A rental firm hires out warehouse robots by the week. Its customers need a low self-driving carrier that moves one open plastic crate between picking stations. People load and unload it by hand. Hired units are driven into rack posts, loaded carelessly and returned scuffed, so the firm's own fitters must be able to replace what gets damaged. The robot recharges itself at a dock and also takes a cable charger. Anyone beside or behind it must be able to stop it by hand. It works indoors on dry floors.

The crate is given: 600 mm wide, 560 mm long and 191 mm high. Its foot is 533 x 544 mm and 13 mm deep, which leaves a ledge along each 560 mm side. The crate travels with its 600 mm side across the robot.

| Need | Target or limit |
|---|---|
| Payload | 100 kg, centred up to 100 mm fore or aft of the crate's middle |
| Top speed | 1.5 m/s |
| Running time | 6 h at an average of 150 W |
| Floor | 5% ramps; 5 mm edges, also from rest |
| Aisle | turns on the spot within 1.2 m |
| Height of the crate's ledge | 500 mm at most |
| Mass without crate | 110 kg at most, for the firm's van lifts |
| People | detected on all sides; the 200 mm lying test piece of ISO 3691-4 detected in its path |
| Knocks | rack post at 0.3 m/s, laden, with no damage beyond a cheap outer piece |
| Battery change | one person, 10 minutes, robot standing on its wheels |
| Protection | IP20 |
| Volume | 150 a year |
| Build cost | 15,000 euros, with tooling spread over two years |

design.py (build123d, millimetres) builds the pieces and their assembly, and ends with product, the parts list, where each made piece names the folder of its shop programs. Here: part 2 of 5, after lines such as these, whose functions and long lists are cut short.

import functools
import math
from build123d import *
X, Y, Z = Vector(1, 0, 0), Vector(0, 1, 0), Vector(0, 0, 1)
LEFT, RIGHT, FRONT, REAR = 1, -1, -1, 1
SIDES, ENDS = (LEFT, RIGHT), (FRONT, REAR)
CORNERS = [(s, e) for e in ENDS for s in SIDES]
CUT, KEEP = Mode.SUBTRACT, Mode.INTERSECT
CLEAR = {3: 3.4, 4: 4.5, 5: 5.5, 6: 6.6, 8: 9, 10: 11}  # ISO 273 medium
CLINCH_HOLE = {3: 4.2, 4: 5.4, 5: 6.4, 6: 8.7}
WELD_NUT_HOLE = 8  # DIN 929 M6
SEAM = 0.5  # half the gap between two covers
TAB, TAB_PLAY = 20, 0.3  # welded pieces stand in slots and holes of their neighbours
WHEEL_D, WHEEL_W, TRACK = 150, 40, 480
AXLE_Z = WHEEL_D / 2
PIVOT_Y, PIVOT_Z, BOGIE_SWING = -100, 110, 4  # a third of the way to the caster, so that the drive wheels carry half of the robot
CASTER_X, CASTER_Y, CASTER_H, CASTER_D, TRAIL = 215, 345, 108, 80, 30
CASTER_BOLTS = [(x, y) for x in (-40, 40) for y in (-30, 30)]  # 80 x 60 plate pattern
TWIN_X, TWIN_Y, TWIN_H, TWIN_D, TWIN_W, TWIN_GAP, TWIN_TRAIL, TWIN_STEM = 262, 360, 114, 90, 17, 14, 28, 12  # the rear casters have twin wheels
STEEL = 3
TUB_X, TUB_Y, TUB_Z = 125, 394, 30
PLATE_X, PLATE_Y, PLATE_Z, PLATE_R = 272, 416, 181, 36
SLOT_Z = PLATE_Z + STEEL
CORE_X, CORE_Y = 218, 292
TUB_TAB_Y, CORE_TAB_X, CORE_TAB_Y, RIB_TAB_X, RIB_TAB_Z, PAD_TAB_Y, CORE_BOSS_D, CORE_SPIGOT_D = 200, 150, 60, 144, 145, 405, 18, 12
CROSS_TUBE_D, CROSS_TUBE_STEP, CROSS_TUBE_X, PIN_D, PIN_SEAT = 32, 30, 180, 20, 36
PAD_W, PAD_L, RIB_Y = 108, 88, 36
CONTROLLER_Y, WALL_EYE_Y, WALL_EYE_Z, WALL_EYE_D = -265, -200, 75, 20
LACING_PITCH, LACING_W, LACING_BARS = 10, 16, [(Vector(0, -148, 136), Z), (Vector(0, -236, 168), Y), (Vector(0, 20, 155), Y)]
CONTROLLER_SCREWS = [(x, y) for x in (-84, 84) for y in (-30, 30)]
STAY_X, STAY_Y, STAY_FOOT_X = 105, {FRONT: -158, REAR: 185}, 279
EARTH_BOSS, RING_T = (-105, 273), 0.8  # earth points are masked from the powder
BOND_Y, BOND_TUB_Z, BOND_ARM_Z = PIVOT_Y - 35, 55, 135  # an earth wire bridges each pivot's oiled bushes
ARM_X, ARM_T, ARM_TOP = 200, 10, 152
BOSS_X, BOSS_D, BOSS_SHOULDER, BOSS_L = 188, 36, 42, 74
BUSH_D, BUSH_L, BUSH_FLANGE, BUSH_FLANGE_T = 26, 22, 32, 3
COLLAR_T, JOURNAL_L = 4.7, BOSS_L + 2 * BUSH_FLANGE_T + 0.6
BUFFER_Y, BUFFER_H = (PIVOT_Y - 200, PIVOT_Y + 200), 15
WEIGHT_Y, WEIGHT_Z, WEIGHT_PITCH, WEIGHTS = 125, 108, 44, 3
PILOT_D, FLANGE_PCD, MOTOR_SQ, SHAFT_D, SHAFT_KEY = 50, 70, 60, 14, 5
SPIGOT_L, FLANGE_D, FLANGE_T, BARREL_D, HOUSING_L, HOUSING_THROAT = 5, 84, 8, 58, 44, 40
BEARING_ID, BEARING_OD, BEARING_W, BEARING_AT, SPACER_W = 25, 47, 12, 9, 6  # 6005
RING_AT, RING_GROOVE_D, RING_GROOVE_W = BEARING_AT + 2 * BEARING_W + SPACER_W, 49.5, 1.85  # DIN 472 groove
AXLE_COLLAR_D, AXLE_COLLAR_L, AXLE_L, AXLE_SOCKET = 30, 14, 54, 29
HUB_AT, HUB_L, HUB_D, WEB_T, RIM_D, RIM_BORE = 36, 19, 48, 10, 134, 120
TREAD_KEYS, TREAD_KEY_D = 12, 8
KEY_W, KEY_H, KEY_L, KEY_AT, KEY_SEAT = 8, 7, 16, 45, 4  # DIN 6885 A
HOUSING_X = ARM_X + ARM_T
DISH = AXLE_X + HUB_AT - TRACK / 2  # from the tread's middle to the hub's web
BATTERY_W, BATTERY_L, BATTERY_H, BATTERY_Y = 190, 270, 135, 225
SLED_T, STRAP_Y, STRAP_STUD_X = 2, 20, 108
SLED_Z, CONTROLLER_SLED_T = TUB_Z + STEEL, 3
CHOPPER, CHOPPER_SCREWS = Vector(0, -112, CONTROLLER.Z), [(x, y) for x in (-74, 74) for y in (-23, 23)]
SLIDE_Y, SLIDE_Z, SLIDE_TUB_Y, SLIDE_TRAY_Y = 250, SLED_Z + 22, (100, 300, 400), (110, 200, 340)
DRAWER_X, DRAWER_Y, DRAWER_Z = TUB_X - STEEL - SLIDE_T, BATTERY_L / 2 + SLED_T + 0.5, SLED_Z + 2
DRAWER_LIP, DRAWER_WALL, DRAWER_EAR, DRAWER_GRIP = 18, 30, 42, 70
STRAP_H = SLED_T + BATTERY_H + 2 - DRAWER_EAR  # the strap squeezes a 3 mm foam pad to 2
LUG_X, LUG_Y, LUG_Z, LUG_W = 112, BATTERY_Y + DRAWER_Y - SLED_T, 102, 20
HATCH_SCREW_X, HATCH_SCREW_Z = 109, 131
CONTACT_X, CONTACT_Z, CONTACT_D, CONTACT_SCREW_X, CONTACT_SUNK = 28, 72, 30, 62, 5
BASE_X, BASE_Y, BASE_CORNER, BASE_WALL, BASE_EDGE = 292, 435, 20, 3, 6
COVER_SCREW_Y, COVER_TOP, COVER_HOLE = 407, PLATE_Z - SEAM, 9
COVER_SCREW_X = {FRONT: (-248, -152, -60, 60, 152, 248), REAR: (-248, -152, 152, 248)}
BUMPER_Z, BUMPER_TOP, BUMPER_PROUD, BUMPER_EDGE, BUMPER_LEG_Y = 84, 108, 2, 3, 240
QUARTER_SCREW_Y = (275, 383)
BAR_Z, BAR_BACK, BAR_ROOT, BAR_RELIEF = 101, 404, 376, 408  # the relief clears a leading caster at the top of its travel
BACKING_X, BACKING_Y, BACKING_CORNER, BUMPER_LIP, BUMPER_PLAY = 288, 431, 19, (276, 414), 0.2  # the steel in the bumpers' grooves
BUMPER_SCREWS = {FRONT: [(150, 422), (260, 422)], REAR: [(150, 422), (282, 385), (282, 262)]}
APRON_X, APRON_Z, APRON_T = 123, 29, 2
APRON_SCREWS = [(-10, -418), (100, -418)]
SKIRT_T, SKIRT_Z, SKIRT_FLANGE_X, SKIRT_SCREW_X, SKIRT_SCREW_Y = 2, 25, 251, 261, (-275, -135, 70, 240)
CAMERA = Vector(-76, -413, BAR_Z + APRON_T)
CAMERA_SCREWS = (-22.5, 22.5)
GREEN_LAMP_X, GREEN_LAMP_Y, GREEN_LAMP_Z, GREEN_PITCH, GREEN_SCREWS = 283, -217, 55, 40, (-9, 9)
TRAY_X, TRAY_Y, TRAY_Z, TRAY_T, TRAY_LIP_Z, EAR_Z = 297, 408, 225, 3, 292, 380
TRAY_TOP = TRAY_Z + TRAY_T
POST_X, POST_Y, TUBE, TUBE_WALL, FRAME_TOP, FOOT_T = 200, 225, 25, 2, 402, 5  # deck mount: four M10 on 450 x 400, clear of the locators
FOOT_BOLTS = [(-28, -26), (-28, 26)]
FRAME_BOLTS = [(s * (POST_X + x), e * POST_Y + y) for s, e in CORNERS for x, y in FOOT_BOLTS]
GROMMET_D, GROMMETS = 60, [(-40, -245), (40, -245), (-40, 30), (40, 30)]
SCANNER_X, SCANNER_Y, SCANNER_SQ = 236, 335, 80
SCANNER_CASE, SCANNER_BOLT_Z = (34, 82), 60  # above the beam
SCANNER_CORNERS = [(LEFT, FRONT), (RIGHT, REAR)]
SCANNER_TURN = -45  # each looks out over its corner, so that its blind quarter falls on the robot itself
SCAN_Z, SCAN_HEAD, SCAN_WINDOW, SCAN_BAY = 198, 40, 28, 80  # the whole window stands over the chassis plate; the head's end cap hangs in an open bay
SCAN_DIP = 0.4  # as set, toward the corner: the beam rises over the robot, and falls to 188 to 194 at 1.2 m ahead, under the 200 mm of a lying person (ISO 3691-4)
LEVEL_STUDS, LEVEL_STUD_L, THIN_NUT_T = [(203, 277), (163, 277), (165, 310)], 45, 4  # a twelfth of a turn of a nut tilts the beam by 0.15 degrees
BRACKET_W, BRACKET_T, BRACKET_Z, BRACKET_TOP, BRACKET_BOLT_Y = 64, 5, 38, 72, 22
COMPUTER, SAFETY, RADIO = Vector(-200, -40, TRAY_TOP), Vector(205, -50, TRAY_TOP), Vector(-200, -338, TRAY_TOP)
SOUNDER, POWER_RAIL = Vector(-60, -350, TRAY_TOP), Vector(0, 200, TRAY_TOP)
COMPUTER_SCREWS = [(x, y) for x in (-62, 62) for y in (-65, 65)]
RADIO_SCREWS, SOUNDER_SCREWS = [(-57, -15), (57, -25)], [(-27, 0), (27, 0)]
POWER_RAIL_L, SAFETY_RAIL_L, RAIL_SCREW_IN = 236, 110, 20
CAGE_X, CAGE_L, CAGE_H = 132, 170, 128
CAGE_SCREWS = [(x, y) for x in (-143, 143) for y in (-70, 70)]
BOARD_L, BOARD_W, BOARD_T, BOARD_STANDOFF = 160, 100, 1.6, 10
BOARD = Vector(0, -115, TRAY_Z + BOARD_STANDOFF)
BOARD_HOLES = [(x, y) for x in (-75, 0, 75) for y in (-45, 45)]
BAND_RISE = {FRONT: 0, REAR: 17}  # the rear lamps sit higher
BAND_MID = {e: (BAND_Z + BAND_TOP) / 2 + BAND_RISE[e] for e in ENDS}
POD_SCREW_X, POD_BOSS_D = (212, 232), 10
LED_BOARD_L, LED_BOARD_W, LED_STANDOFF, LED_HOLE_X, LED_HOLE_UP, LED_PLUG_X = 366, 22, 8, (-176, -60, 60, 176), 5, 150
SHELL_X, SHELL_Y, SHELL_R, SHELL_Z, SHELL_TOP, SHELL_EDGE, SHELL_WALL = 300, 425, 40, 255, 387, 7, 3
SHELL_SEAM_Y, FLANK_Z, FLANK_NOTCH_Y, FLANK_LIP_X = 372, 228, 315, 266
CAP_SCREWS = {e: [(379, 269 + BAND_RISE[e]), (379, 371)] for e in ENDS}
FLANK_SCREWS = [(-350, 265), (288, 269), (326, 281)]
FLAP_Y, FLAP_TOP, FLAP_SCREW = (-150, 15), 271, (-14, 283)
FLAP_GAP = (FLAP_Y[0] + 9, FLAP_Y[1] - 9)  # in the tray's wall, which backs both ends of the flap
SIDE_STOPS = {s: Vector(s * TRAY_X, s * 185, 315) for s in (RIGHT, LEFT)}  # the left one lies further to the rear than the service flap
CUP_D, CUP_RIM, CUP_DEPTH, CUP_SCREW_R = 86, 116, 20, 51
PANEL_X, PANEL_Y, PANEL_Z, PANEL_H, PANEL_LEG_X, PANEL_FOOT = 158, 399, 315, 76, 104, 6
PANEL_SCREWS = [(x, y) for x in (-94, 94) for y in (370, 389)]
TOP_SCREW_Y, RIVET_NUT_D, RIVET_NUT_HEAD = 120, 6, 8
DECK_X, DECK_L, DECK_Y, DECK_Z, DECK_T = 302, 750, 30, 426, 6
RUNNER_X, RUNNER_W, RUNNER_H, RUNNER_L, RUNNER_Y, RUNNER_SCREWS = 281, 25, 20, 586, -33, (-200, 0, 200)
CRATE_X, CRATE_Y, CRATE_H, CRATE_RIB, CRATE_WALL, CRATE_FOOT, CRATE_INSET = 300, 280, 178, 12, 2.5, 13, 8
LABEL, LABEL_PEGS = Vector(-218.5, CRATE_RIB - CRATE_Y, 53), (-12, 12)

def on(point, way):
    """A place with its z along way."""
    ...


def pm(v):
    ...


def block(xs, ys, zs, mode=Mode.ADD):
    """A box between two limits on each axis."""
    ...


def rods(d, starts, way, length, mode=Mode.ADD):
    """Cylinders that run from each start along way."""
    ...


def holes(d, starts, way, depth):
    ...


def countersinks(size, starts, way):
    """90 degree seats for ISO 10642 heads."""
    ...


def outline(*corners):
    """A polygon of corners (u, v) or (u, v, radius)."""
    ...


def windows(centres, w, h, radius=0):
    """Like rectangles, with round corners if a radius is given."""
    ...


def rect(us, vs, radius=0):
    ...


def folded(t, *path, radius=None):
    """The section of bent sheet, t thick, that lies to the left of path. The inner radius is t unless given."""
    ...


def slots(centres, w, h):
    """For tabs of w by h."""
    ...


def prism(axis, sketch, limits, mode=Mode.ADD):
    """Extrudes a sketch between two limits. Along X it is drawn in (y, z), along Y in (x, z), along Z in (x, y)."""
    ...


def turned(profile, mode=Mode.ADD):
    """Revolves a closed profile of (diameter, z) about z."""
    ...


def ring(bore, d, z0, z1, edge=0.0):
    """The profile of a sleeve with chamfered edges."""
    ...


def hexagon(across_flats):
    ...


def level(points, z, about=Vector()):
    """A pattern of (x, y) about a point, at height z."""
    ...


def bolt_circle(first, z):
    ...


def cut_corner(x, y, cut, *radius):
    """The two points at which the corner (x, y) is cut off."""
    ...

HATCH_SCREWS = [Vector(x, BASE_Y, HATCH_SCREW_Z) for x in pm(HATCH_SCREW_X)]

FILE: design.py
# ---------------------------------------------------------------- the crate (bought)

def make_crate():
    """Its rim lies on the runners at z = 0; the stacking foot drops between them."""
    x, y, t = CRATE_X - CRATE_RIB, CRATE_Y - CRATE_RIB, CRATE_WALL
    with BuildPart() as crate:
        prism(Z, rect(pm(x), pm(y), 8), (0, CRATE_H))
        prism(Z, rect(pm(RUNNER_X - RUNNER_W / 2 - 2), pm(CRATE_Y - CRATE_INSET), 8), (-CRATE_FOOT, 0))
        prism(Z, rect(pm(CRATE_X - 3), pm(CRATE_Y - CRATE_INSET), 10), (0, 4))
        for band in ((23, 26), (151, 154), (CRATE_H - 5, CRATE_H)):
            prism(Z, rect(pm(CRATE_X - 1), pm(CRATE_Y), 12), band)
        prism(Z, windows([(s * u, 0) for s in SIDES for u in (112, 145, 258, 278)], t, 2 * CRATE_Y - 1), (23, CRATE_H))
        prism(Z, windows([(0, e * v) for e in ENDS for v in (68, 92, 236, 258)], 2 * CRATE_X - 3, t), (23, CRATE_H))
        prism(Z, windows([(s * u, 0) for s in SIDES for u in (145, 258, 278)], t, 2 * (CRATE_Y - CRATE_INSET) - 1), (4, 23))
        rods(8, [(0, -y - 3, 13)], Y, 2 * y + 6)
        prism(Z, windows([(0, v) for v in (-164, 0, 164)], 2 * CRATE_X - 3, t), (151, CRATE_H))
        prism(Z, windows([(0, e * v) for e in ENDS for v in (236, 258)], 2 * CRATE_X - 7, t), (4, 23))
        for u, w in ((128.5, 33), (268, 20)):
            prism(Z, windows([(s * u, 0) for s in SIDES], w, 2 * CRATE_Y - 1), (92, 92 + t))
        prism(Z, windows([(0, e * 247) for e in ENDS], 2 * CRATE_X - 3, 22), (92, 92 + t))
        block(pm(112), pm(CRATE_Y - 0.5), (96, 96 + t))
        prism(Z, rect(pm(x - t), pm(y - t), 6), (t, CRATE_H), CUT)
        prism(Z, rect(pm(RUNNER_X - RUNNER_W / 2 - 2 - t), pm(y - t - 1), 6), (t - CRATE_FOOT, t), CUT)
        vents = [(s * (166 + 15 * k), z) for s in SIDES for k in range(6) for z in (61, 121)]
        prism(Y, windows(vents, 7, 52), pm(300), CUT)
        prism(Y, windows([(15 * k - 97.5, z) for k in range(14) for z in (112, 138)], 9, 22), pm(300), CUT)
        prism(Y, windows([(s * (60 + 15 * k), 38) for s in SIDES for k in range(3)] + [(15 * k, 78) for k in range(-6, 7)], 5, 8), pm(300), CUT)
        prism(X, windows([(c + 15 * k - 52.5, z) for c in (-164, 0, 164) for k in range(8) for z in (61, 121)], 7, 52), pm(310), CUT)
        holes(4, [LABEL + Z * z for z in LABEL_PEGS], Y, t)
    return crate.part


def make_crate_label():
    with BuildPart() as label:
        prism(Y, rect(pm(25), pm(22), 1), (-1, 0))
        rods(4, [Z * z for z in LABEL_PEGS], Y, 4)
    return label.part


def make_crate_clip():
    """A stacking corner on the rim; the crate lies toward +x and +y."""
    with BuildPart() as clip:
        prism(Y, outline((-4, -5), (62, -5), (62, 3), (42, 16), (-4, 16, 3)), (-4, 46))
        prism(Z, rect((1, 90), (0, 90), 12), (-5, 0), CUT)
        block((18, 90), (18, 90), (0, 20), CUT)
    return clip.part


def make_cargo_case():
    with BuildPart() as case:
        prism(Y, outline((-50, 0), (50, 0), (50, 205), (42, 243, 5), (-42, 243, 5), (-50, 205)), pm(25))
        prism(Y, outline((-20, 205), (20, 205), (13, 243), (-13, 243)), (-25, -20), CUT)
        block(pm(10), pm(25), (237, 243), CUT)
    return case.part


# ---------------------------------------------------------------- lower frame, MIG welded; hidden but for plate and core

def make_tub():
    tail, wall = BASE_Y - APRON_T, TUB_X - STEEL
    bend = tail - 2 * STEEL
    with BuildPart() as tub:
        prism(Z, folded(STEEL, (TUB_X, bend - 5), (TUB_X, tail), (HATCH_SCREW_X - 9, tail)), (HATCH_SCREW_Z - 12, HATCH_SCREW_Z + 12))  # lug for the hatch
        prism(X, windows([(y, PLATE_Z) for y in pm(TUB_TAB_Y)], TAB, 2 * STEEL), (wall, TUB_X))
        mirror(about=Plane.YZ)
        prism(Y, folded(STEEL, (-TUB_X, PLATE_Z), (-TUB_X, TUB_Z), (TUB_X, TUB_Z), (TUB_X, PLATE_Z)), (-TUB_Y, bend))
        block(pm(90), (bend, tail - SEAM), (TUB_Z, SLED_Z))  # the sill backs the hatch against the dock
        for s in SIDES:  # the motors swing here
            prism(X, rect((-54, 42), (0, 124), 12), (s * STEEL, s * 160), CUT)
        prism(X, windows([(-280, 125), (170, 115), (255, 115)], 60, 70, 15), pm(160), CUT)
        for ys in ((-420, -366), (390, 450)):  # ways for the corner lamp's and sensors' leads
            prism(X, rect(ys, (155, 210), 10), pm(160), CUT)
        block(pm(160), (-420, -BAR_ROOT), (BAR_Z - ARM_T, BAR_Z + TAB_PLAY), CUT)
        prism(X, slots([(CASTER_Y + y, RIB_TAB_Z) for y in pm(RIB_Y)], STEEL, TAB), pm(160), CUT)
        prism(X, slots([(PAD_TAB_Y, TWIN_H + ARM_T / 2)], TAB, ARM_T), pm(160), CUT)
        prism(X, slots([(LUG_Y - STEEL / 2, LUG_Z)], STEEL, TAB), pm(160), CUT)
        for at, normal in LACING_BARS:
            prism(X, slots([(at.Y, at.Z)], *((LACING_W, STEEL) if normal == Z else (STEEL, LACING_W))), pm(160), CUT)
        holes(WALL_EYE_D, [(-160, WALL_EYE_Y, WALL_EYE_Z)], X, 320)
        for s, d in zip(SIDES, (CROSS_TUBE_D, CROSS_TUBE_STEP)):
            holes(d + TAB_PLAY, [(0, PIVOT_Y, PIVOT_Z)], X * s, 160)
        holes(CLINCH_HOLE[6], [p - Y * APRON_T for p in HATCH_SCREWS], -Y, STEEL)
        holes(4, [(-160, y, SLIDE_Z) for y in SLIDE_TUB_Y], X, 320)
        holes(5, [(-160, BOND_Y, BOND_TUB_Z)], X, 320)
        holes(CLEAR[5] + 0.5, [(s * STAY_X, STAY_Y[e], TUB_Z) for s, e in CORNERS], Z, STEEL)
    return tub.part


def make_drawer_lug():
    """Stands in the tub's wall, which lies toward +x; the battery drawer is screwed shut against it."""
    with BuildPart() as lug:
        half = TAB / 2 + 2
        prism(Z, outline((-LUG_W / 2, -half, 3), (LUG_W / 2, -half), (LUG_W / 2, half), (-LUG_W / 2, half, 3)), pm(STEEL / 2))
        block((LUG_W / 2, LUG_W / 2 + STEEL), pm(TAB / 2), pm(STEEL / 2))
        holes(WELD_NUT_HOLE, [-Z * STEEL], Z, 2 * STEEL)
    return lug.part


SKIRT_SCREWS = [(s * SKIRT_SCREW_X, y) for s in SIDES for y in SKIRT_SCREW_Y]
COVER_SCREWS = [(x, e * COVER_SCREW_Y) for e in ENDS for x in COVER_SCREW_X[e]] + [(s * SKIRT_SCREW_X, y) for s in SIDES for y in QUARTER_SCREW_Y]
SCANNER_STUDS = [[(s * x, e * y) for x, y in LEVEL_STUDS] for s, e in SCANNER_CORNERS]
STUD_BOSSES = [p for studs in SCANNER_STUDS for p in studs]
CORE_BOSSES = FRAME_BOLTS + STUD_BOSSES + [EARTH_BOSS]
CORE_TABS = [([(x, STEEL / 2 - CORE_Y) for x in pm(CORE_TAB_X)], TAB, STEEL), ([(x, -CORE_TAB_Y) for x in pm(CORE_X - STEEL / 2)], STEEL, TAB)]


def make_chassis_plate():
    with BuildPart() as plate:
        prism(Z, rect(pm(PLATE_X), pm(PLATE_Y), PLATE_R), (0, STEEL))
        prism(Z, outline((-94, -278, 12), (94, -278, 12), (94, 90, 60), (-94, 90, 60)), (0, STEEL), CUT)
        prism(Z, windows([(s * (SCANNER_X + SCAN_BAY / 2), e * SCANNER_Y) for s, e in SCANNER_CORNERS], 2 * SCAN_BAY, SCAN_BAY, SCAN_BAY / 2), (0, STEEL), CUT)
        prism(Z, slots([(s * (TUB_X - STEEL / 2), e * TUB_TAB_Y) for s, e in CORNERS], STEEL, TAB), (0, STEEL), CUT)
        prism(Z, slots([(s * RIB_TAB_X, CASTER_Y + e * RIB_Y) for s, e in CORNERS], TAB, STEEL), (0, STEEL), CUT)
        for centres, w, h in CORE_TABS:
            prism(Z, slots([(x, e * y) for e in ENDS for x, y in centres], w, h), (0, STEEL), CUT)
        holes(CORE_SPIGOT_D + TAB_PLAY, level(CORE_BOSSES, 0), Z, STEEL)
        holes(5, level(COVER_SCREWS + SKIRT_SCREWS, 0), Z, STEEL)
        countersinks(4, level(COVER_SCREWS + SKIRT_SCREWS, STEEL), -Z)  # nothing stands up toward the beams
    return plate.part


def make_core_wall():
    """Half of the ring that stands in the scanner slot."""
    with BuildPart() as wall:
        prism(Z, folded(STEEL, (-CORE_X, -SEAM), (-CORE_X, -CORE_Y), (CORE_X, -CORE_Y), (CORE_X, -SEAM)), (0, TRAY_Z - SLOT_Z))
        for centres, w, h in CORE_TABS:
            prism(Z, windows(centres, w, h), (-STEEL, 0))
    return wall.part


CORE_BOSS_PROFILE = [(CORE_SPIGOT_D - 1, -STEEL), (CORE_SPIGOT_D, 0.5 - STEEL), (CORE_SPIGOT_D, 0), (CORE_BOSS_D, 0), (CORE_BOSS_D, TRAY_Z - SLOT_Z - 0.5), (CORE_BOSS_D - 1, TRAY_Z - SLOT_Z)]


def make_core_boss():
    with BuildPart() as boss:
        turned(closed(CORE_BOSS_PROFILE))
        holes(6.8, [Z * (TRAY_Z - SLOT_Z)], -Z, TRAY_Z - PLATE_Z)
        holes(8, [Z * (TRAY_Z - SLOT_Z)], -Z, 16)
    return boss.part


CROSS_TUBE_SHOULDER = [(CROSS_TUBE_STEP, -CROSS_TUBE_X), (CROSS_TUBE_STEP, STEEL - TUB_X), (CROSS_TUBE_D, STEEL - TUB_X)]


def make_cross_tube():
    """Its shoulder stops on the tub's right wall. Reamed H7 in line once it is welded in, so that both pivot pins share one axis."""
    mouth = [(PIN_D + 2, CROSS_TUBE_X), (PIN_D, CROSS_TUBE_X - 1)]
    with BuildPart() as tube:
        turned(CROSS_TUBE_SHOULDER + [(CROSS_TUBE_D, CROSS_TUBE_X)] + mouth + [(d, -z) for d, z in mouth[::-1]])
    return tube.part


def make_lacing_bar():
    """Passes through both walls of the tub; cables are tied to the webs between its slots."""
    with BuildPart() as bar:
        block(pm(TUB_X), pm(LACING_W / 2), pm(STEEL / 2))
        prism(Z, windows([(LACING_PITCH * (k + 0.5), 0) for k in range(-9, 9)], 5, 6), pm(STEEL), CUT)
    return bar.part


PIN_PROFILE = [(PIN_D - 1, -PIN_SEAT), (PIN_D + 0.04, 2 - PIN_SEAT), (PIN_D + 0.04, 0), (BUSH_FLANGE, 0), (BUSH_FLANGE, COLLAR_T),
               (PIN_D - 0.05, COLLAR_T), (PIN_D - 0.05, COLLAR_T + JOURNAL_L - 1), (PIN_D - 2, COLLAR_T + JOURNAL_L)]


def closed(profile):
    """An outer profile, carried to the axis at both ends."""
    return [(0, profile[0][1]), *profile, (0, profile[-1][1])]


def make_pivot_pin():
    with BuildPart() as pin:
        turned(closed(PIN_PROFILE))
        holes(6.8, [Z * (COLLAR_T + JOURNAL_L)], -Z, 20)
        holes(8, [Z * (COLLAR_T + JOURNAL_L)], -Z, 16)
    return pin.part


def make_outrigger_rib():
    seat = TWIN_H + ARM_T
    with BuildPart() as rib:
        prism(Y, outline((TUB_X, 84), (TUB_X + 8, 84), (158, seat), (272, seat), (272, seat + 12), (204, PLATE_Z), (TUB_X + 8, PLATE_Z), (TUB_X, PLATE_Z - 8)), pm(STEEL / 2))
        prism(Y, windows([(RIB_TAB_X, PLATE_Z)], TAB, 2 * STEEL), pm(STEEL / 2))
        prism(Y, windows([(TUB_X, RIB_TAB_Z)], 2 * STEEL, TAB), pm(STEEL / 2))
    return rib.part


def make_caster_pad():
    with BuildPart() as pad:
        prism(Z, rect(pm(PAD_W / 2), pm(PAD_L / 2), 8), (0, ARM_T))
        prism(Z, slots([(ARM_X + ARM_T / 2 - CASTER_X, 0)], ARM_T, 2 * TAB), (0, ARM_T), CUT)
        holes(8, level(CASTER_BOLTS, 0), Z, ARM_T)
    return pad.part


BUMPER_BACKING = cut_corner(BACKING_X, BACKING_Y, BACKING_CORNER)


def make_rear_caster_pad():
    """Drawn for the left, and turned over for the right. It carries both legs of the corner bumper, and reaches in to the tub."""
    x0, (y0, y1), leg, toe = CASTER_X - PAD_W / 2, (CASTER_Y + y for y in pm(PAD_L / 2)), BACKING_X - 18, BUMPER_LEG_Y + 6
    with BuildPart() as pad:
        prism(Z, outline((TUB_X, y1), (x0, y1, 6), (x0, y0, 8), (leg - 16, y0, 10), (leg, toe, 4), (BACKING_X, toe, 4), *BUMPER_BACKING, (TUB_X, BACKING_Y)), pm(ARM_T / 2))
        prism(Z, windows([(TUB_X, PAD_TAB_Y)], 2 * STEEL, TAB), pm(ARM_T / 2))
        prism(Z, windows([(CASTER_X - 8, BAR_BACK - 3)], 80, 20, 10), pm(ARM_T), CUT)
        prism(Z, windows([(CASTER_X - 10, CASTER_Y)], 62, 48, 12), pm(ARM_T), CUT)
        holes(TWIN_STEM, [(TWIN_X, TWIN_Y, -ARM_T)], Z, 2 * ARM_T)
        holes(4, level(BUMPER_SCREWS[REAR], -ARM_T), Z, 2 * ARM_T)
    return pad.part


def make_bumper_bar():
    """A flat beam in the notches of the tub's walls, centred by its two tongues. It bears 4 kN at a corner."""
    wall = TUB_X - STEEL - TAB_PLAY / 2
    half = [(60, BAR_BACK, 20), (wall - 14, BAR_ROOT - 10), (wall, BAR_ROOT - 10), (wall, BAR_ROOT), (146, BAR_ROOT), (176, BAR_BACK, 20),
            (202, BAR_RELIEF, 20), (240, BAR_RELIEF, 20), (BACKING_X, BAR_BACK), *BUMPER_BACKING]
    with BuildPart() as bar:
        prism(Z, outline(*[(s * x, -y, *rest) for s in SIDES for x, y, *rest in half[::s]]), (BAR_Z - ARM_T, BAR_Z))
        holes(4, [(s * x, -y, BAR_Z) for s in SIDES for x, y in BUMPER_SCREWS[FRONT]], -Z, ARM_T)
        holes(6, level(APRON_SCREWS, BAR_Z), -Z, ARM_T)
        holes(CLEAR[3] + 0.2, [(CAMERA.X + x, CAMERA.Y, BAR_Z) for x in CAMERA_SCREWS], -Z, ARM_T)
    return bar.part


def make_front_stay():
    """Steadies the skirts' lower edges; its upturned ends carry the green lamps."""
    low, y = TUB_Z - STEEL, STAY_Y[FRONT]
    with BuildPart() as stay:
        prism(Y, folded(STEEL, (-GREEN_LAMP_X, 74), (-GREEN_LAMP_X, low), (GREEN_LAMP_X, low), (GREEN_LAMP_X, 74)), (GREEN_LAMP_Y - 38, GREEN_LAMP_Y + 38))
        block(pm(GREEN_LAMP_X - 3 * STEEL), (GREEN_LAMP_Y, y), (low, TUB_Z))
        prism(Z, rect(pm(STAY_FOOT_X + 8), (y - 15, y + 15), 3), (low, TUB_Z))
        prism(Z, rect(pm(236), (-300, y - 15), 10), (low, TUB_Z), CUT)
        holes(CLEAR[5], [(x, y, low) for x in pm(STAY_X)], Z, STEEL)
        holes(CLINCH_HOLE[4], [(x, y, low) for x in pm(STAY_FOOT_X)], Z, STEEL)
        holes(3, [(-300, GREEN_LAMP_Y, GREEN_LAMP_Z + z) for z in GREEN_SCREWS], X, 600)
        holes(12, [(-300, GREEN_LAMP_Y - GREEN_PITCH / 2, GREEN_LAMP_Z)], X, 600)
    return stay.part


def make_rear_stay():
    """Pinned to the tub by two holes and welded, so that no screw stands into the battery drawer's way."""
    with BuildPart() as stay:
        prism(Z, rect(pm(STAY_FOOT_X + 8), pm(15), 3), (0, STEEL))
        holes(CLEAR[5] + 0.5, [X * x for x in pm(STAY_X)], Z, STEEL)
        holes(CLINCH_HOLE[4], [X * x for x in pm(STAY_FOOT_X)], Z, STEEL)
    return stay.part


# ---------------------------------------------------------------- bogie and drive wheel

WEIGHT_BOLTS = [(WEIGHT_Y, WEIGHT_Z + z) for z in pm(WEIGHT_PITCH / 2)]


def make_bogie_arm():
    seat, nose = CASTER_H + ARM_T, -CASTER_Y - 40
    with BuildPart() as arm:
        prism(X, outline((nose, seat), (-296, seat), (PIVOT_Y - 30, 78, 60), (-80, 78, 30), (-30, 31, 30), (30, 31, 30), (72, 70, 20),
                         (165, 70, 10), (165, ARM_TOP, 10), (BUFFER_Y[0] - 20, ARM_TOP, 20), (nose, seat + 18, 2)), pm(ARM_T / 2))
        block(pm(ARM_T / 2), (-CASTER_Y - TAB, -CASTER_Y + TAB), (CASTER_H + 2, seat))  # stands in the caster pad
        holes(PILOT_D, [(-ARM_T, 0, AXLE_Z)], X, 2 * ARM_T)  # H7, for the gearbox's pilot and the housing's spigot
        holes(BOSS_D, [(-ARM_T, PIVOT_Y, PIVOT_Z)], X, 2 * ARM_T)  # H7, bored in the same set-up, so that wheel and pivot are parallel
        chamfer([e for e in arm.edges().filter_by(GeomType.CIRCLE) if round(2 * e.radius, 2) in (PILOT_D, BOSS_D)], 0.5)
        prism(X, windows([(-190, 124), (0, 131)], 70, 20, 10), pm(ARM_T), CUT)
        holes(CLEAR[6], [(-ARM_T, p.X, AXLE_Z + p.Y) for p in bolt_circle(45, 0)], X, 2 * ARM_T)
        holes(6, [(-ARM_T, p.X, AXLE_Z + p.Y) for p in bolt_circle(0, 0)], X, 2 * ARM_T)
        holes(8, [(-ARM_T, y, z) for y, z in WEIGHT_BOLTS], X, 2 * ARM_T)
        holes(5, [(-ARM_T, BOND_Y, BOND_ARM_Z)], X, 2 * ARM_T)
        for y in BUFFER_Y:
            holes(4, [(0, y, ARM_TOP)], -Z, 12)
            holes(3.3, [(0, y, ARM_TOP)], -Z, 16)
    return arm.part


BOSS_SPIGOT = [(BOSS_D - 1.04, 0), (BOSS_D - 0.04, 0.5), (BOSS_D - 0.04, HOUSING_X - BOSS_X), (BOSS_SHOULDER, HOUSING_X - BOSS_X)]


def make_pivot_boss():
    """Its shoulder seats on the arm's outer face, which sets it square and gives the track."""
    with BuildPart() as boss:
        turned(BOSS_SPIGOT + [(BOSS_SHOULDER, BOSS_L - 0.5), (BOSS_SHOULDER - 1, BOSS_L), (BUSH_D + 1, BOSS_L), (BUSH_D, BOSS_L - 0.5), (BUSH_D, 0.5), (BUSH_D + 1, 0)])
    return boss.part


def make_traction_plate():
    with BuildPart() as plate:
        prism(X, rect(pm(38), pm(42), 8), pm(ARM_T / 2))
        holes(10, [(-ARM_T, 0, z) for z in pm(WEIGHT_PITCH / 2)], X, 2 * ARM_T)
    return plate.part


HOUSING_SPIGOT = [(PILOT_D - 1.04, -SPIGOT_L), (PILOT_D - 0.04, 0.5 - SPIGOT_L), (PILOT_D - 0.04, 0), (FLANGE_D - 1, 0), (FLANGE_D, 0.5)]
HOUSING_BARREL = [(BARREL_D - 2, HOUSING_L), (BARREL_D, HOUSING_L - 1), (BARREL_D, FLANGE_T), (FLANGE_D - 1, FLANGE_T), (FLANGE_D, FLANGE_T - 0.5)]
HOUSING_BORE = [(BEARING_OD + 1.6, HOUSING_L), (BEARING_OD, HOUSING_L - 0.8), (BEARING_OD, BEARING_AT), (HOUSING_THROAT, BEARING_AT), (HOUSING_THROAT, -SPIGOT_L)]


def make_bearing_housing():
    """z = 0 is the face that lies on the arm."""
    with BuildPart() as housing:
        turned(HOUSING_SPIGOT + HOUSING_BARREL[::-1] + HOUSING_BORE)
        turned(ring(HOUSING_THROAT, RING_GROOVE_D, RING_AT, RING_AT + RING_GROOVE_W), CUT)
        holes(CLEAR[6], bolt_circle(0, 0) + bolt_circle(45, 0), Z, FLANGE_T)
    return housing.part


AXLE_SEAT_L = RING_AT - BEARING_AT
AXLE_PROFILE = [(AXLE_COLLAR_D - 1, -AXLE_COLLAR_L), (AXLE_COLLAR_D, 0.5 - AXLE_COLLAR_L), (AXLE_COLLAR_D, 0),
                (BEARING_ID + 0.01, 0), (BEARING_ID + 0.01, AXLE_SEAT_L),  # k6 under the bearings
                (BEARING_ID - 0.03, AXLE_SEAT_L + 1), (BEARING_ID - 0.03, AXLE_L - 1), (BEARING_ID - 2, AXLE_L)]
SHAFT_KEYWAY, HUB_KEYWAY, AXLE_KEYWAY_L = 9.3, 15.8, 21  # DIN 6885, from the axis
RUN_OUT_D, RUN_OUT = 19, (AXLE_KEYWAY_L - AXLE_COLLAR_L - 1, AXLE_KEYWAY_L - AXLE_COLLAR_L + 2)  # the blind keyway's chips break off here


def make_wheel_axle():
    """z = 0 is the collar that the inner bearing stops on. The gearbox's keyed shaft enters from -z."""
    with BuildPart() as axle:
        turned(closed(AXLE_PROFILE))
        turned([(0, -AXLE_COLLAR_L), (SHAFT_D + 1, -AXLE_COLLAR_L), (SHAFT_D, 0.5 - AXLE_COLLAR_L), (SHAFT_D, AXLE_SOCKET - AXLE_COLLAR_L), (0, AXLE_SOCKET - AXLE_COLLAR_L)], CUT)
        block((0, SHAFT_KEYWAY), pm(SHAFT_KEY / 2), (-AXLE_COLLAR_L, AXLE_KEYWAY_L - AXLE_COLLAR_L), CUT)
        turned(ring(SHAFT_D - 1, RUN_OUT_D, *RUN_OUT), CUT)
        holes(6.8, [Z * AXLE_L], -Z, AXLE_L)
        holes(8, [Z * AXLE_L], -Z, 16)
        prism(X, windows([(0, KEY_AT)], KEY_W, KEY_L, KEY_W / 2), (BEARING_ID / 2 - KEY_SEAT, BEARING_ID), CUT)
    return axle.part


INNER_SPACER, OUTER_SPACER = (25.2, 31), (41, 46.8)


def make_inner_spacer():
    with BuildPart() as spacer:
        turned(ring(*INNER_SPACER, 0, SPACER_W))
    return spacer.part


def make_outer_spacer():
    with BuildPart() as spacer:
        turned(ring(*OUTER_SPACER, 0, SPACER_W))
    return spacer.part


HUB_OUTSIDE = [(HUB_D - 2, DISH + HUB_L), (HUB_D, DISH + HUB_L - 1), (HUB_D, DISH + WEB_T + 2), (HUB_D + 4, DISH + WEB_T), (RIM_D - 6, DISH + WEB_T), (RIM_D, DISH + WEB_T - 3)]
RIM_RIB = [(RIM_D, 8), (RIM_D + 4, 7), (RIM_D + 4, -7), (RIM_D, -8)]  # keeps the tyre from walking off
HUB_INSIDE = [(RIM_BORE + 2, -WHEEL_W / 2), (RIM_BORE, 1 - WHEEL_W / 2), (RIM_BORE, DISH - 4), (RIM_BORE - 8, DISH), (BEARING_ID + 1, DISH), (BEARING_ID, DISH + 0.5), (BEARING_ID, DISH + HUB_L)]


TREAD_KEY_WAYS = [X.rotate(Axis.Z, 360 / TREAD_KEYS * (k + 0.5)) for k in range(TREAD_KEYS)]


def make_wheel_hub():
    """Dished, so that the tread (centred on z = 0) runs over the bearings. The tread is cast through the holes in its rim."""
    with BuildPart() as hub:
        turned(HUB_OUTSIDE + RIM_RIB + [(RIM_D, -WHEEL_W / 2)] + HUB_INSIDE)
        block((0, HUB_KEYWAY), pm(KEY_W / 2), (DISH, DISH + HUB_L), CUT)
        for way in TREAD_KEY_WAYS:
            holes(TREAD_KEY_D, [way * (RIM_BORE / 2 - 1)], way, 12)
    return hub.part


def make_tyre():
    """Bonded to the blasted and primed rim, and keyed to it by twelve plugs."""
    edge = WHEEL_W / 2
    with BuildPart() as tyre:
        turned([(RIM_D, -edge), (WHEEL_D - 1, -edge, 3), (WHEEL_D, 0), (WHEEL_D - 1, edge, 3), (RIM_D, edge), *RIM_RIB])
        for way in TREAD_KEY_WAYS:
            rods(TREAD_KEY_D, [way * (RIM_BORE / 2 - 1)], way, 12)
        rods(RIM_BORE, [-Z * edge], Z, WHEEL_W, CUT)
    return tyre.part


# ---------------------------------------------------------------- controller sled, battery mount and charge contacts

SLED_STUDS = CONTROLLER_SCREWS + [(x, CHOPPER.Y - CONTROLLER_Y + y) for x, y in CHOPPER_SCREWS]


def make_controller_sled():
    """Leads the heat of motor controller and brake chopper into the tub; the front stay's two screws hold it."""
    bolts = STAY_Y[FRONT] - CONTROLLER_Y
    with BuildPart() as sled:
        prism(Z, rect(pm(STAY_X + 10), (-68, CHOPPER.Y - CONTROLLER_Y + 38), 6), (0, CONTROLLER_SLED_T))
        holes(5, level(SLED_STUDS, 0), Z, CONTROLLER_SLED_T)
        holes(CLINCH_HOLE[5], [(x, bolts, 0) for x in pm(STAY_X)], Z, CONTROLLER_SLED_T)
    return sled.part


def make_battery_tray():
    """A drawer on two slides, with a grip at the rear. Two ears keep the pack in the middle and carry the strap's studs."""
    x, y = DRAWER_X - 2 * SLED_T - 2, DRAWER_Y - 2 * SLED_T - 2
    screw, ear, top = LUG_Z - DRAWER_Z, BATTERY_W / 2 + 0.5 + SLED_T, DRAWER_EAR - SLED_T
    tip = STRAP_STUD_X + 10
    with BuildPart() as tray:
        prism(X, folded(SLED_T, (-DRAWER_Y, DRAWER_LIP), (-DRAWER_Y, 0), (DRAWER_Y, 0), (DRAWER_Y, DRAWER_GRIP), (DRAWER_Y + 42, DRAWER_GRIP)), pm(x))
        prism(Y, folded(SLED_T, (-DRAWER_X, DRAWER_WALL), (-DRAWER_X, 0), (DRAWER_X, 0), (DRAWER_X, DRAWER_WALL)), pm(y))
        for s in SIDES:
            block((s * 62, s * DRAWER_X), (y, 200), (DRAWER_GRIP - 8, 100), CUT)
            block((s * 66, s * (LUG_X + 8)), (DRAWER_Y - SLED_T, DRAWER_Y), (screw - 10, screw + 10))
            block((s * (ear - 3 * SLED_T), s * TUB_X), (STRAP_Y - 21, STRAP_Y + 21), (0, DRAWER_WALL), CUT)
        prism(Y, folded(SLED_T, (-tip, top), (-ear, top), (-ear, 0), (ear, 0), (ear, top), (tip, top)), (STRAP_Y - 18, STRAP_Y + 18))
        prism(Z, windows([(0, DRAWER_Y + 20)], 100, 24, 10), (DRAWER_GRIP, DRAWER_GRIP + SLED_T), CUT)
        holes(CLEAR[6] + 0.9, [(u, DRAWER_Y, screw) for u in pm(LUG_X)], -Y, SLED_T)
        holes(5, [(u, STRAP_Y, top) for u in pm(STRAP_STUD_X)], Z, SLED_T)
        prism(X, windows([(v - BATTERY_Y, SLIDE_Z - DRAWER_Z) for v in SLIDE_TRAY_Y], 7, CLEAR[4], 3), pm(TUB_X), CUT)
    return tray.part

def make_battery_strap():
    x = BATTERY_W / 2 + 0.5
    with BuildPart() as strap:
        prism(Y, folded(SLED_T, (-116, 0), (-x, 0), (-x, STRAP_H), (x, STRAP_H), (x, 0), (116, 0)), pm(15))
        prism(Z, windows([(x, 0) for x in pm(STRAP_STUD_X)], 7, CLEAR[5], 3), (0, SLED_T), CUT)
    return strap.part


CONTACT_BLOCK = (144, 40, 15)
CONTACT_GRIP = CONTACT_BLOCK[2] - CONTACT_SUNK
RING_SEAT = CONTACT_GRIP + 3  # the ring terminal lies between two nuts
CONTACT_PROFILE = [(5, -20), (6, -19.5), (6, 0), (CONTACT_D, 0), (CONTACT_D, 3), (CONTACT_D - 2, 4)]


def make_contact_block():
    """Each pole lies in a well of its own, 3 mm behind the hatch's face, where nothing flat can bridge them."""
    w, h, t = CONTACT_BLOCK
    with BuildPart() as insulator:
        block(pm(w / 2), pm(h / 2), (-t, 0))
        holes(CONTACT_D + 2, [X * x for x in pm(CONTACT_X)], -Z, CONTACT_SUNK)
        holes(CLEAR[6], [X * x for x in pm(CONTACT_X)], -Z, t)
        holes(4, [X * x for x in pm(CONTACT_SCREW_X)], -Z, t)
    return insulator.part


def make_charge_contact():
    with BuildPart() as contact:
        turned(closed(CONTACT_PROFILE))
    return contact.part


# ---------------------------------------------------------------- electronics tray and upper frame

SCANNERS = [Location((s * SCANNER_X, e * SCANNER_Y, SCAN_Z), (0, 0, SCANNER_TURN + 90 - 90 * s)) * Rot(0, SCAN_DIP, 0) for s, e in SCANNER_CORNERS]
BRACKETS = [place * Pos(-SCANNER_SQ / 2) for place in SCANNERS]
BRACKET_HOLES = [tuple(round(v, 1) for v in Plane(BRACKETS[0]).to_local_coords(p))[:2] for p in level(SCANNER_STUDS[0], SCAN_Z + BRACKET_Z)]
BRACKET_SEATS = [Vector(x, y, (place * Pos(*hole, BRACKET_Z)).position.Z) for place, studs in zip(BRACKETS, SCANNER_STUDS) for hole, (x, y) in zip(BRACKET_HOLES, studs)]
# Seats of the M4 screw heads on the tray; each screw has a clinch nut under the tray.
UNIT_SCREWS = level(COMPUTER_SCREWS, TRAY_TOP + 3, COMPUTER) + level(RADIO_SCREWS, TRAY_TOP + 3, RADIO) + level(SOUNDER_SCREWS, TRAY_TOP + 3, SOUNDER)
RAIL_SCREWS = [at + (x, 0, 1) for at, length in ((POWER_RAIL, POWER_RAIL_L), (SAFETY, SAFETY_RAIL_L)) for x in pm(length / 2 - RAIL_SCREW_IN)]
POWER_CAGE_SCREWS = level(CAGE_SCREWS, TRAY_TOP + 1, POWER_RAIL)
PANEL_FOOT_SCREWS = level(PANEL_SCREWS, TRAY_TOP + PANEL_FOOT)
TRAY_NUTS = [Vector(p.X, p.Y, TRAY_Z) for p in UNIT_SCREWS + PANEL_FOOT_SCREWS + RAIL_SCREWS + POWER_CAGE_SCREWS]
SHELL_CAP_SCREWS = [(s, e * y, z) for s, e in CORNERS for y, z in CAP_SCREWS[e]]
SHELL_FLANK_SCREWS = [(s, y, z) for s in SIDES for y, z in FLANK_SCREWS] + [(RIGHT, *FLAP_SCREW)]
CUP_SCREWS = [(s, stop.Y + y, stop.Z) for s, stop in SIDE_STOPS.items() for y in pm(CUP_SCREW_R)]
SHELL_NUTS = sorted(SHELL_CAP_SCREWS + SHELL_FLANK_SCREWS + CUP_SCREWS)
LED_STANDOFFS = [(Vector(x, e * (TRAY_Y - TRAY_T), BAND_MID[e] + LED_HOLE_UP), Y * e) for e in ENDS for x in LED_HOLE_X]
POD_SCREWS = [(Vector(s * x, e * (TRAY_Y - TRAY_T), BAND_MID[e]), Y * e) for s, e in CORNERS for x in POD_SCREW_X]


def make_electronics_tray():
    bend_x, bend_y, ear = TRAY_X - 2 * TRAY_T, TRAY_Y - 2 * TRAY_T, 386
    notch_y = FLANK_NOTCH_Y - 3
    with BuildPart() as tray:
        prism(Y, folded(TRAY_T, (-TRAY_X, EAR_Z), (-TRAY_X, TRAY_Z), (TRAY_X, TRAY_Z), (TRAY_X, EAR_Z)), pm(ear))
        for s, stop in SIDE_STOPS.items():  # an ear on each side carries a stop button
            for ys in ((-335, stop.Y - 66), (stop.Y + 66, notch_y - 20)):
                prism(X, rect(ys, (TRAY_LIP_Z, 450), 15), (s * bend_x, s * 310), CUT)
            block((s * bend_x, s * 310), (stop.Y - 70, stop.Y + 70), (stop.Z + 60, 450), CUT)
        block((bend_x - 2, 310), FLAP_GAP, (TRAY_Z, 450), CUT)  # behind the service flap
        prism(Z, windows([(s * 296, notch_y + 50) for s in SIDES], 40, 100), (TRAY_Z, SHELL_Z + BAND_RISE[REAR] + 1), CUT)  # room for the rear pods
        block(pm(280), (376, 400), (TRAY_Z, TRAY_TOP), CUT)
        block(pm(242), pm(bend_y - 2), (TRAY_Z, TRAY_TOP))
        prism(X, folded(TRAY_T, (-TRAY_Y, SHELL_Z - 2), (-TRAY_Y, TRAY_Z), (TRAY_Y, TRAY_Z), (TRAY_Y, SHELL_Z + BAND_RISE[REAR] - 2)), pm(242))
        for end in ENDS:  # the light bars' plugs
            block((-end * (LED_PLUG_X - 10), -end * (LED_PLUG_X + 10)), (end * (bend_y - 2), end * 420), (TRAY_Z, SHELL_Z + BAND_RISE[end]), CUT)
        holes(74, [(s * SCANNER_X, e * SCANNER_Y, TRAY_Z) for s, e in SCANNER_CORNERS], Z, TRAY_T)
        holes(22, level(STUD_BOSSES, TRAY_Z), Z, TRAY_T)  # the scanners stand on the steel frame, clear of the tray
        holes(GROMMET_D, level(GROMMETS, TRAY_Z), Z, TRAY_T)
        holes(11, level(FRAME_BOLTS, TRAY_Z), Z, TRAY_T)
        holes(CLINCH_HOLE[4], TRAY_NUTS, Z, TRAY_T)
        holes(10, level([EARTH_BOSS], TRAY_Z), Z, TRAY_T)
        holes(CLINCH_HOLE[3], level(BOARD_HOLES, TRAY_Z, BOARD), Z, TRAY_T)
        for d, seats in ((CLINCH_HOLE[3], LED_STANDOFFS), (CLEAR[4] + 0.3, POD_SCREWS)):
            for end in ENDS:
                holes(d, [p for p, way in seats if way.Y == end], Y * end, TRAY_T)
        for side in SIDES:
            holes(CLINCH_HOLE[4], [(s * TRAY_X, y, z) for s, y, z in SHELL_NUTS if s == side], -X * side, TRAY_T)
        for s, stop in SIDE_STOPS.items():
            holes(CUP_D + 1, [stop], -X * s, TRAY_T)
    return tray.part


def make_frame_foot():
    with BuildPart() as foot:
        prism(Z, outline((-42, -39, 6), (-14, -39, 6), (19, -19, 4), (19, 19, 4), (-14, 39, 6), (-42, 39, 6)), (0, FOOT_T))
        prism(Z, rect(pm((TUBE + TAB_PLAY) / 2), pm((TUBE + TAB_PLAY) / 2), TUBE_WALL), (0, FOOT_T), CUT)
        holes(10, level(FOOT_BOLTS, 0), Z, FOOT_T)
    return foot.part


POST_L, LONG_RAIL_L, CROSS_RAIL_L = FRAME_TOP - TRAY_TOP, 2 * POST_Y - TUBE, 2 * POST_X - TUBE


def square_tube(length, nuts=()):
    """Along z, about its middle, with seats for M4 rivet nuts in the wall toward +x."""
    with BuildPart() as tube:
        prism(Z, rect(pm(TUBE / 2), pm(TUBE / 2), TUBE_WALL + 1), pm(length / 2))
        prism(Z, rect(pm(TUBE / 2 - TUBE_WALL), pm(TUBE / 2 - TUBE_WALL), 1), pm(length / 2), CUT)
        for z in nuts:
            with Locations(on((TUBE / 2, 0, z), X)):
                CounterSinkHole(RIVET_NUT_D / 2, RIVET_NUT_HEAD / 2, TUBE / 2, 90)
    return tube.part


def make_frame_post():
    return square_tube(POST_L)


def make_frame_long_rail():
    return square_tube(LONG_RAIL_L, pm(TOP_SCREW_Y))


def make_frame_cross_rail():
    return square_tube(CROSS_RAIL_L, [0])


DECK_BOSS_PROFILE = [(18.6, -10), (20.6, -9), (20.6, 0), (24, 0), (24, DECK_Z - FRAME_TOP - 0.5), (23, DECK_Z - FRAME_TOP)]


def make_deck_boss():
    with BuildPart() as boss:
        turned(closed(DECK_BOSS_PROFILE))
        holes(8.5, [Z * (DECK_Z - FRAME_TOP)], -Z, 40)
        holes(10, [Z * (DECK_Z - FRAME_TOP)], -Z, 19)
    return boss.part


def make_scanner_bracket():
    """The scanner bolts to the face at x = 0. The foot lies between nuts on three studs, which set height, pitch and roll and are then drawn tight."""
    w = BRACKET_W / 2
    with BuildPart() as bracket:
        prism(Y, folded(BRACKET_T, (-20, BRACKET_Z), (0, BRACKET_Z), (0, BRACKET_TOP)), pm(w))
        fillet(bracket.edges().filter_by(Axis.X).group_by(Axis.Z)[-1], 4)
        prism(Z, outline((-15, w), (-25, w, 10), (-67, -10, 10), (-32, -45, 10), (-15, -45, 5)), (BRACKET_Z, BRACKET_Z + BRACKET_T))
        holes(CLEAR[8] + 0.5, level(BRACKET_HOLES, BRACKET_Z), Z, BRACKET_T)
        holes(CLEAR[5], [(0, y, SCANNER_BOLT_Z) for y in pm(BRACKET_BOLT_Y)], -X, BRACKET_T)
    return bracket.part


def make_power_cage():
    foot = CAGE_X + 20
    with BuildPart() as cage:
        prism(Y, folded(1, (-foot, 0), (-CAGE_X, 0), (-CAGE_X, CAGE_H), (CAGE_X, CAGE_H), (CAGE_X, 0), (foot, 0)), pm(CAGE_L / 2))
        prism(Z, windows([(16 * k, y) for k in range(-7, 8) for y in (-50, 0, 50)], 5, 40), (CAGE_H - 1, CAGE_H + 2), CUT)
        prism(X, windows([(y, 32 + 16 * k) for k in range(5) for y in (-50, 0, 50)], 40, 5), pm(foot), CUT)
        holes(CLEAR[5], level(CAGE_SCREWS, 0), Z, 1)
    return cage.part


def make_interface_board():
    with BuildPart() as board:
        prism(Z, rect(pm(BOARD_L / 2), pm(BOARD_W / 2)), (0, BOARD_T))
        holes(3.2, level(BOARD_HOLES, 0), Z, BOARD_T)
    return board.part


def make_light_bar_board():
    with BuildPart() as board:
        prism(Z, rect(pm(LED_BOARD_L / 2), pm(LED_BOARD_W / 2)), (0, BOARD_T))
        holes(3.2, [(x, LED_HOLE_UP, 0) for x in LED_HOLE_X], Z, BOARD_T)
    return board.part


# ---------------------------------------------------------------- bought: drive

# Faces of the gearmotor, from its flange at z = 0
GEARBOX_END, MOTOR_END, BRAKE_END, ENCODER_END = -76, -150, -177, -195
MOTOR_LEAD, BRAKE_LEAD, ENCODER_LEAD, SPEED_LEAD, LEAD_Y, LEAD_UP = -122, -160, -178, -188, -37, 12


def motor_section(size=MOTOR_SQ):
    return rect(pm(size / 2), pm(size / 2), 5)


def make_gearbox():
    with BuildPart() as gearbox:
        rods(MOTOR_SQ - 1, [Vector()], -Z, -GEARBOX_END)
        prism(Z, motor_section(), (-14, 0))
        prism(Z, motor_section(), (GEARBOX_END, GEARBOX_END + 18))
        rods(PILOT_D - 0.03, [Vector()], Z, 3)
        holes(17.2, [Z * 3], -Z, 90)
        holes(44, [Z * -18], -Z, 34)
        holes(6, bolt_circle(45, 0), -Z, 14)
    return gearbox.part


def make_gearbox_output():
    """The planet carrier with its keyed shaft."""
    with BuildPart() as shaft:
        turned([(0, -30), (10.4, -30), (10.4, -51.8), (42, -51.8), (42, -18.2), (17.1, -18.2), (17.1, 4), (SHAFT_D - 0.02, 4), (SHAFT_D - 0.02, 29.5), (SHAFT_D - 1, 30), (0, 30)])
        prism(X, windows([(0, 15)], SHAFT_KEY - 0.02, 18, SHAFT_KEY), (0, 9))
    return shaft.part


def make_motor_stator():
    with BuildPart() as motor:
        prism(Z, motor_section(), (MOTOR_END, GEARBOX_END))
        block(pm(LEAD_UP), (LEAD_Y - 7, 0), (MOTOR_LEAD - 12, MOTOR_LEAD + 12))
        holes(10.1, [Z * GEARBOX_END], -Z, 90)
        holes(33, [Z * (GEARBOX_END - 10)], -Z, 54)
    return motor.part


def make_motor_rotor():
    with BuildPart() as rotor:
        rods(10, [Z * -31], -Z, 159)
        rods(32, [Z * (GEARBOX_END - 10.2)], -Z, 53.6)
    return rotor.part


def make_motor_brake():
    with BuildPart() as brake:
        prism(Z, motor_section(MOTOR_SQ - 1), (BRAKE_END, MOTOR_END))
        block(pm(LEAD_UP), (LEAD_Y - 7, 0), (BRAKE_LEAD - 6, BRAKE_LEAD + 6))
        holes(10.1, [Z * MOTOR_END], -Z, 40)
    return brake.part


def make_motor_encoder():
    with BuildPart() as encoder:
        prism(Z, motor_section(), (ENCODER_END, BRAKE_END))
        block(pm(LEAD_UP), (LEAD_Y - 7, -MOTOR_SQ / 2), (SPEED_LEAD - 5, ENCODER_LEAD + 5))
        holes(10.4, [Z * BRAKE_END], -Z, 14)
    return encoder.part


def sleeve(bore, d, height, edge=0.0):
    with BuildPart() as part:
        turned(ring(bore, d, 0, height, edge))
    return part.part


def make_bearing_inner_ring():
    return sleeve(BEARING_ID, 32, BEARING_W, 0.5)


def make_bearing_outer_ring():
    return sleeve(32.1, BEARING_OD, BEARING_W, 0.5)


def make_end_washer():
    return sleeve(8.4, 34, 4)


def make_pivot_bush():
    with BuildPart() as bush:
        turned([(PIN_D + 1.2, -BUSH_FLANGE_T), (BUSH_FLANGE, -BUSH_FLANGE_T), (BUSH_FLANGE, 0), (BUSH_D + 0.04, 0), (BUSH_D + 0.04, BUSH_L - 1),
                (BUSH_D - 1, BUSH_L), (PIN_D, BUSH_L), (PIN_D, 0.6 - BUSH_FLANGE_T)])
    return bush.part


def make_bearing_circlip():
    with BuildPart() as clip:
        turned(ring(41, RING_GROOVE_D, 0, 1.75))
        block((0, RING_GROOVE_D), pm(4), (0, RING_GROOVE_W), CUT)
    return clip.part


def make_wheel_key():
    with BuildPart() as key:
        prism(X, windows([(0, 0)], KEY_W, KEY_L, KEY_W / 2), (0, KEY_H))
    return key.part


def make_rubber_buffer():
    with BuildPart() as buffer:
        turned(closed([(4, -10), (4, 0), (15, 0), (15, BUFFER_H, 2)]))
    return buffer.part


# ---------------------------------------------------------------- bought: casters

FORK_X, FORK_T, RACE_Z = 23, 3, CASTER_H - 11


def make_caster_plate():
    with BuildPart() as plate:
        prism(Z, rect(pm(52.5), pm(42.5), 10), (CASTER_H - 4, CASTER_H))
        turned(closed([(26, RACE_Z - 10), (26, RACE_Z - 7.2), (16, RACE_Z - 7.2), (16, RACE_Z), (70, RACE_Z), (64, CASTER_H - 4)]))
        holes(CLEAR[8], level(CASTER_BOLTS, CASTER_H), -Z, 4)
    return plate.part


def make_caster_fork():
    """The swivel axis is z, and the wheel trails toward +y."""
    hub, crown = Vector(0, TRAIL, CASTER_D / 2), RACE_Z - 0.1
    with BuildPart() as fork:
        cheek = outline((-26, crown), (-24, 78, 20), (2, 10, 30), (62, 10, 30), (62, 56, 25), (28, crown))
        for s in SIDES:
            prism(X, cheek, (s * (FORK_X - FORK_T), s * FORK_X))
        rods(74, [Z * crown], -Z, 7)
        holes(16.1, [Z * crown], -Z, 7)
        rods(10, [hub + X * FORK_X], -X, 2 * FORK_X + 15)
        prism(X, Pos(hub.Y, hub.Z) * hexagon(16), (FORK_X, FORK_X + 6))
        holes(4, [hub + (-FORK_X, 22, -2)], X, 2 * FORK_X)
        for s in SIDES:
            rods(7, [(s * FORK_X, hub.Y + 6, 76)], X * s, 0.4)
    return fork.part


def make_caster_wheel():
    half = [(10.1, 19.8), (26, 19.8), (32, 10), (52, 10), (60, 16), (CASTER_D, 16, 7)]
    with BuildPart() as wheel:
        turned(half + [(d, -z, *r) for d, z, *r in half[::-1]])
    return wheel.part


def make_drag_strap():
    """Hangs from a caster's axle, and leads static charge to the floor. It is 15 mm longer than the axle is high, so the floor bends its tip aside."""
    with BuildPart() as strap:
        rods(22, [Vector()], X, 2)
        prism(Y, folded(2, (0, 0), (0, -CASTER_D / 2), (20, -CASTER_D / 2), radius=6), pm(7))
        holes(10.2, [Vector()], X, 2)
    return strap.part


TWIN_RACE_Z, TWIN_HUB, TWIN_STEM_L = TWIN_H - 15, Vector(0, TWIN_TRAIL, TWIN_D / 2), 15


def make_twin_caster_stem():
    """The fixed race with its kingpin, spanner flats and threaded stem."""
    with BuildPart() as stem:
        turned(closed([(8, TWIN_RACE_Z - 20), (8, TWIN_RACE_Z), (40, TWIN_RACE_Z), (40, TWIN_H - 8, 4), (TWIN_STEM, TWIN_H - 8),
                       (TWIN_STEM, TWIN_H + TWIN_STEM_L - 1), (TWIN_STEM - 2, TWIN_H + TWIN_STEM_L)]))
        prism(Z, hexagon(22), (TWIN_H - 8, TWIN_H))
    return stem.part


def make_twin_caster_body():
    """A web between the two wheels, under the swivel's head. The wheels trail toward +y."""
    crown = TWIN_RACE_Z - 0.1
    with BuildPart() as body:
        prism(X, outline((-18, crown), (-18, 62, 25), (16, 26, 18), (50, 26, 18), (58, 74, 25), (18, crown)), pm(TWIN_GAP / 2 - 0.2))
        rods(40, [Z * crown], -Z, 7)
        holes(8.1, [Z * crown], -Z, 21)
        holes(10, [TWIN_HUB - X * TWIN_GAP], X, 2 * TWIN_GAP)
    return body.part


def make_twin_caster_axle():
    seat = TWIN_GAP / 2 + TWIN_W + 0.2
    half = [(10, seat), (18, seat), (17, seat + 2), (9, seat + 4)]
    with BuildPart() as pin:
        turned(closed([(d, -z) for d, z in half[::-1]] + half))
    return pin.part


def make_twin_caster_wheel():
    face = TWIN_W / 2
    half = [(10.1, face), (32, face), (38, face - 3), (66, face - 3), (70, face), (TWIN_D, face, 4)]
    with BuildPart() as wheel:
        turned(half + [(d, -z, *r) for d, z, *r in half[::-1]])
    return wheel.part
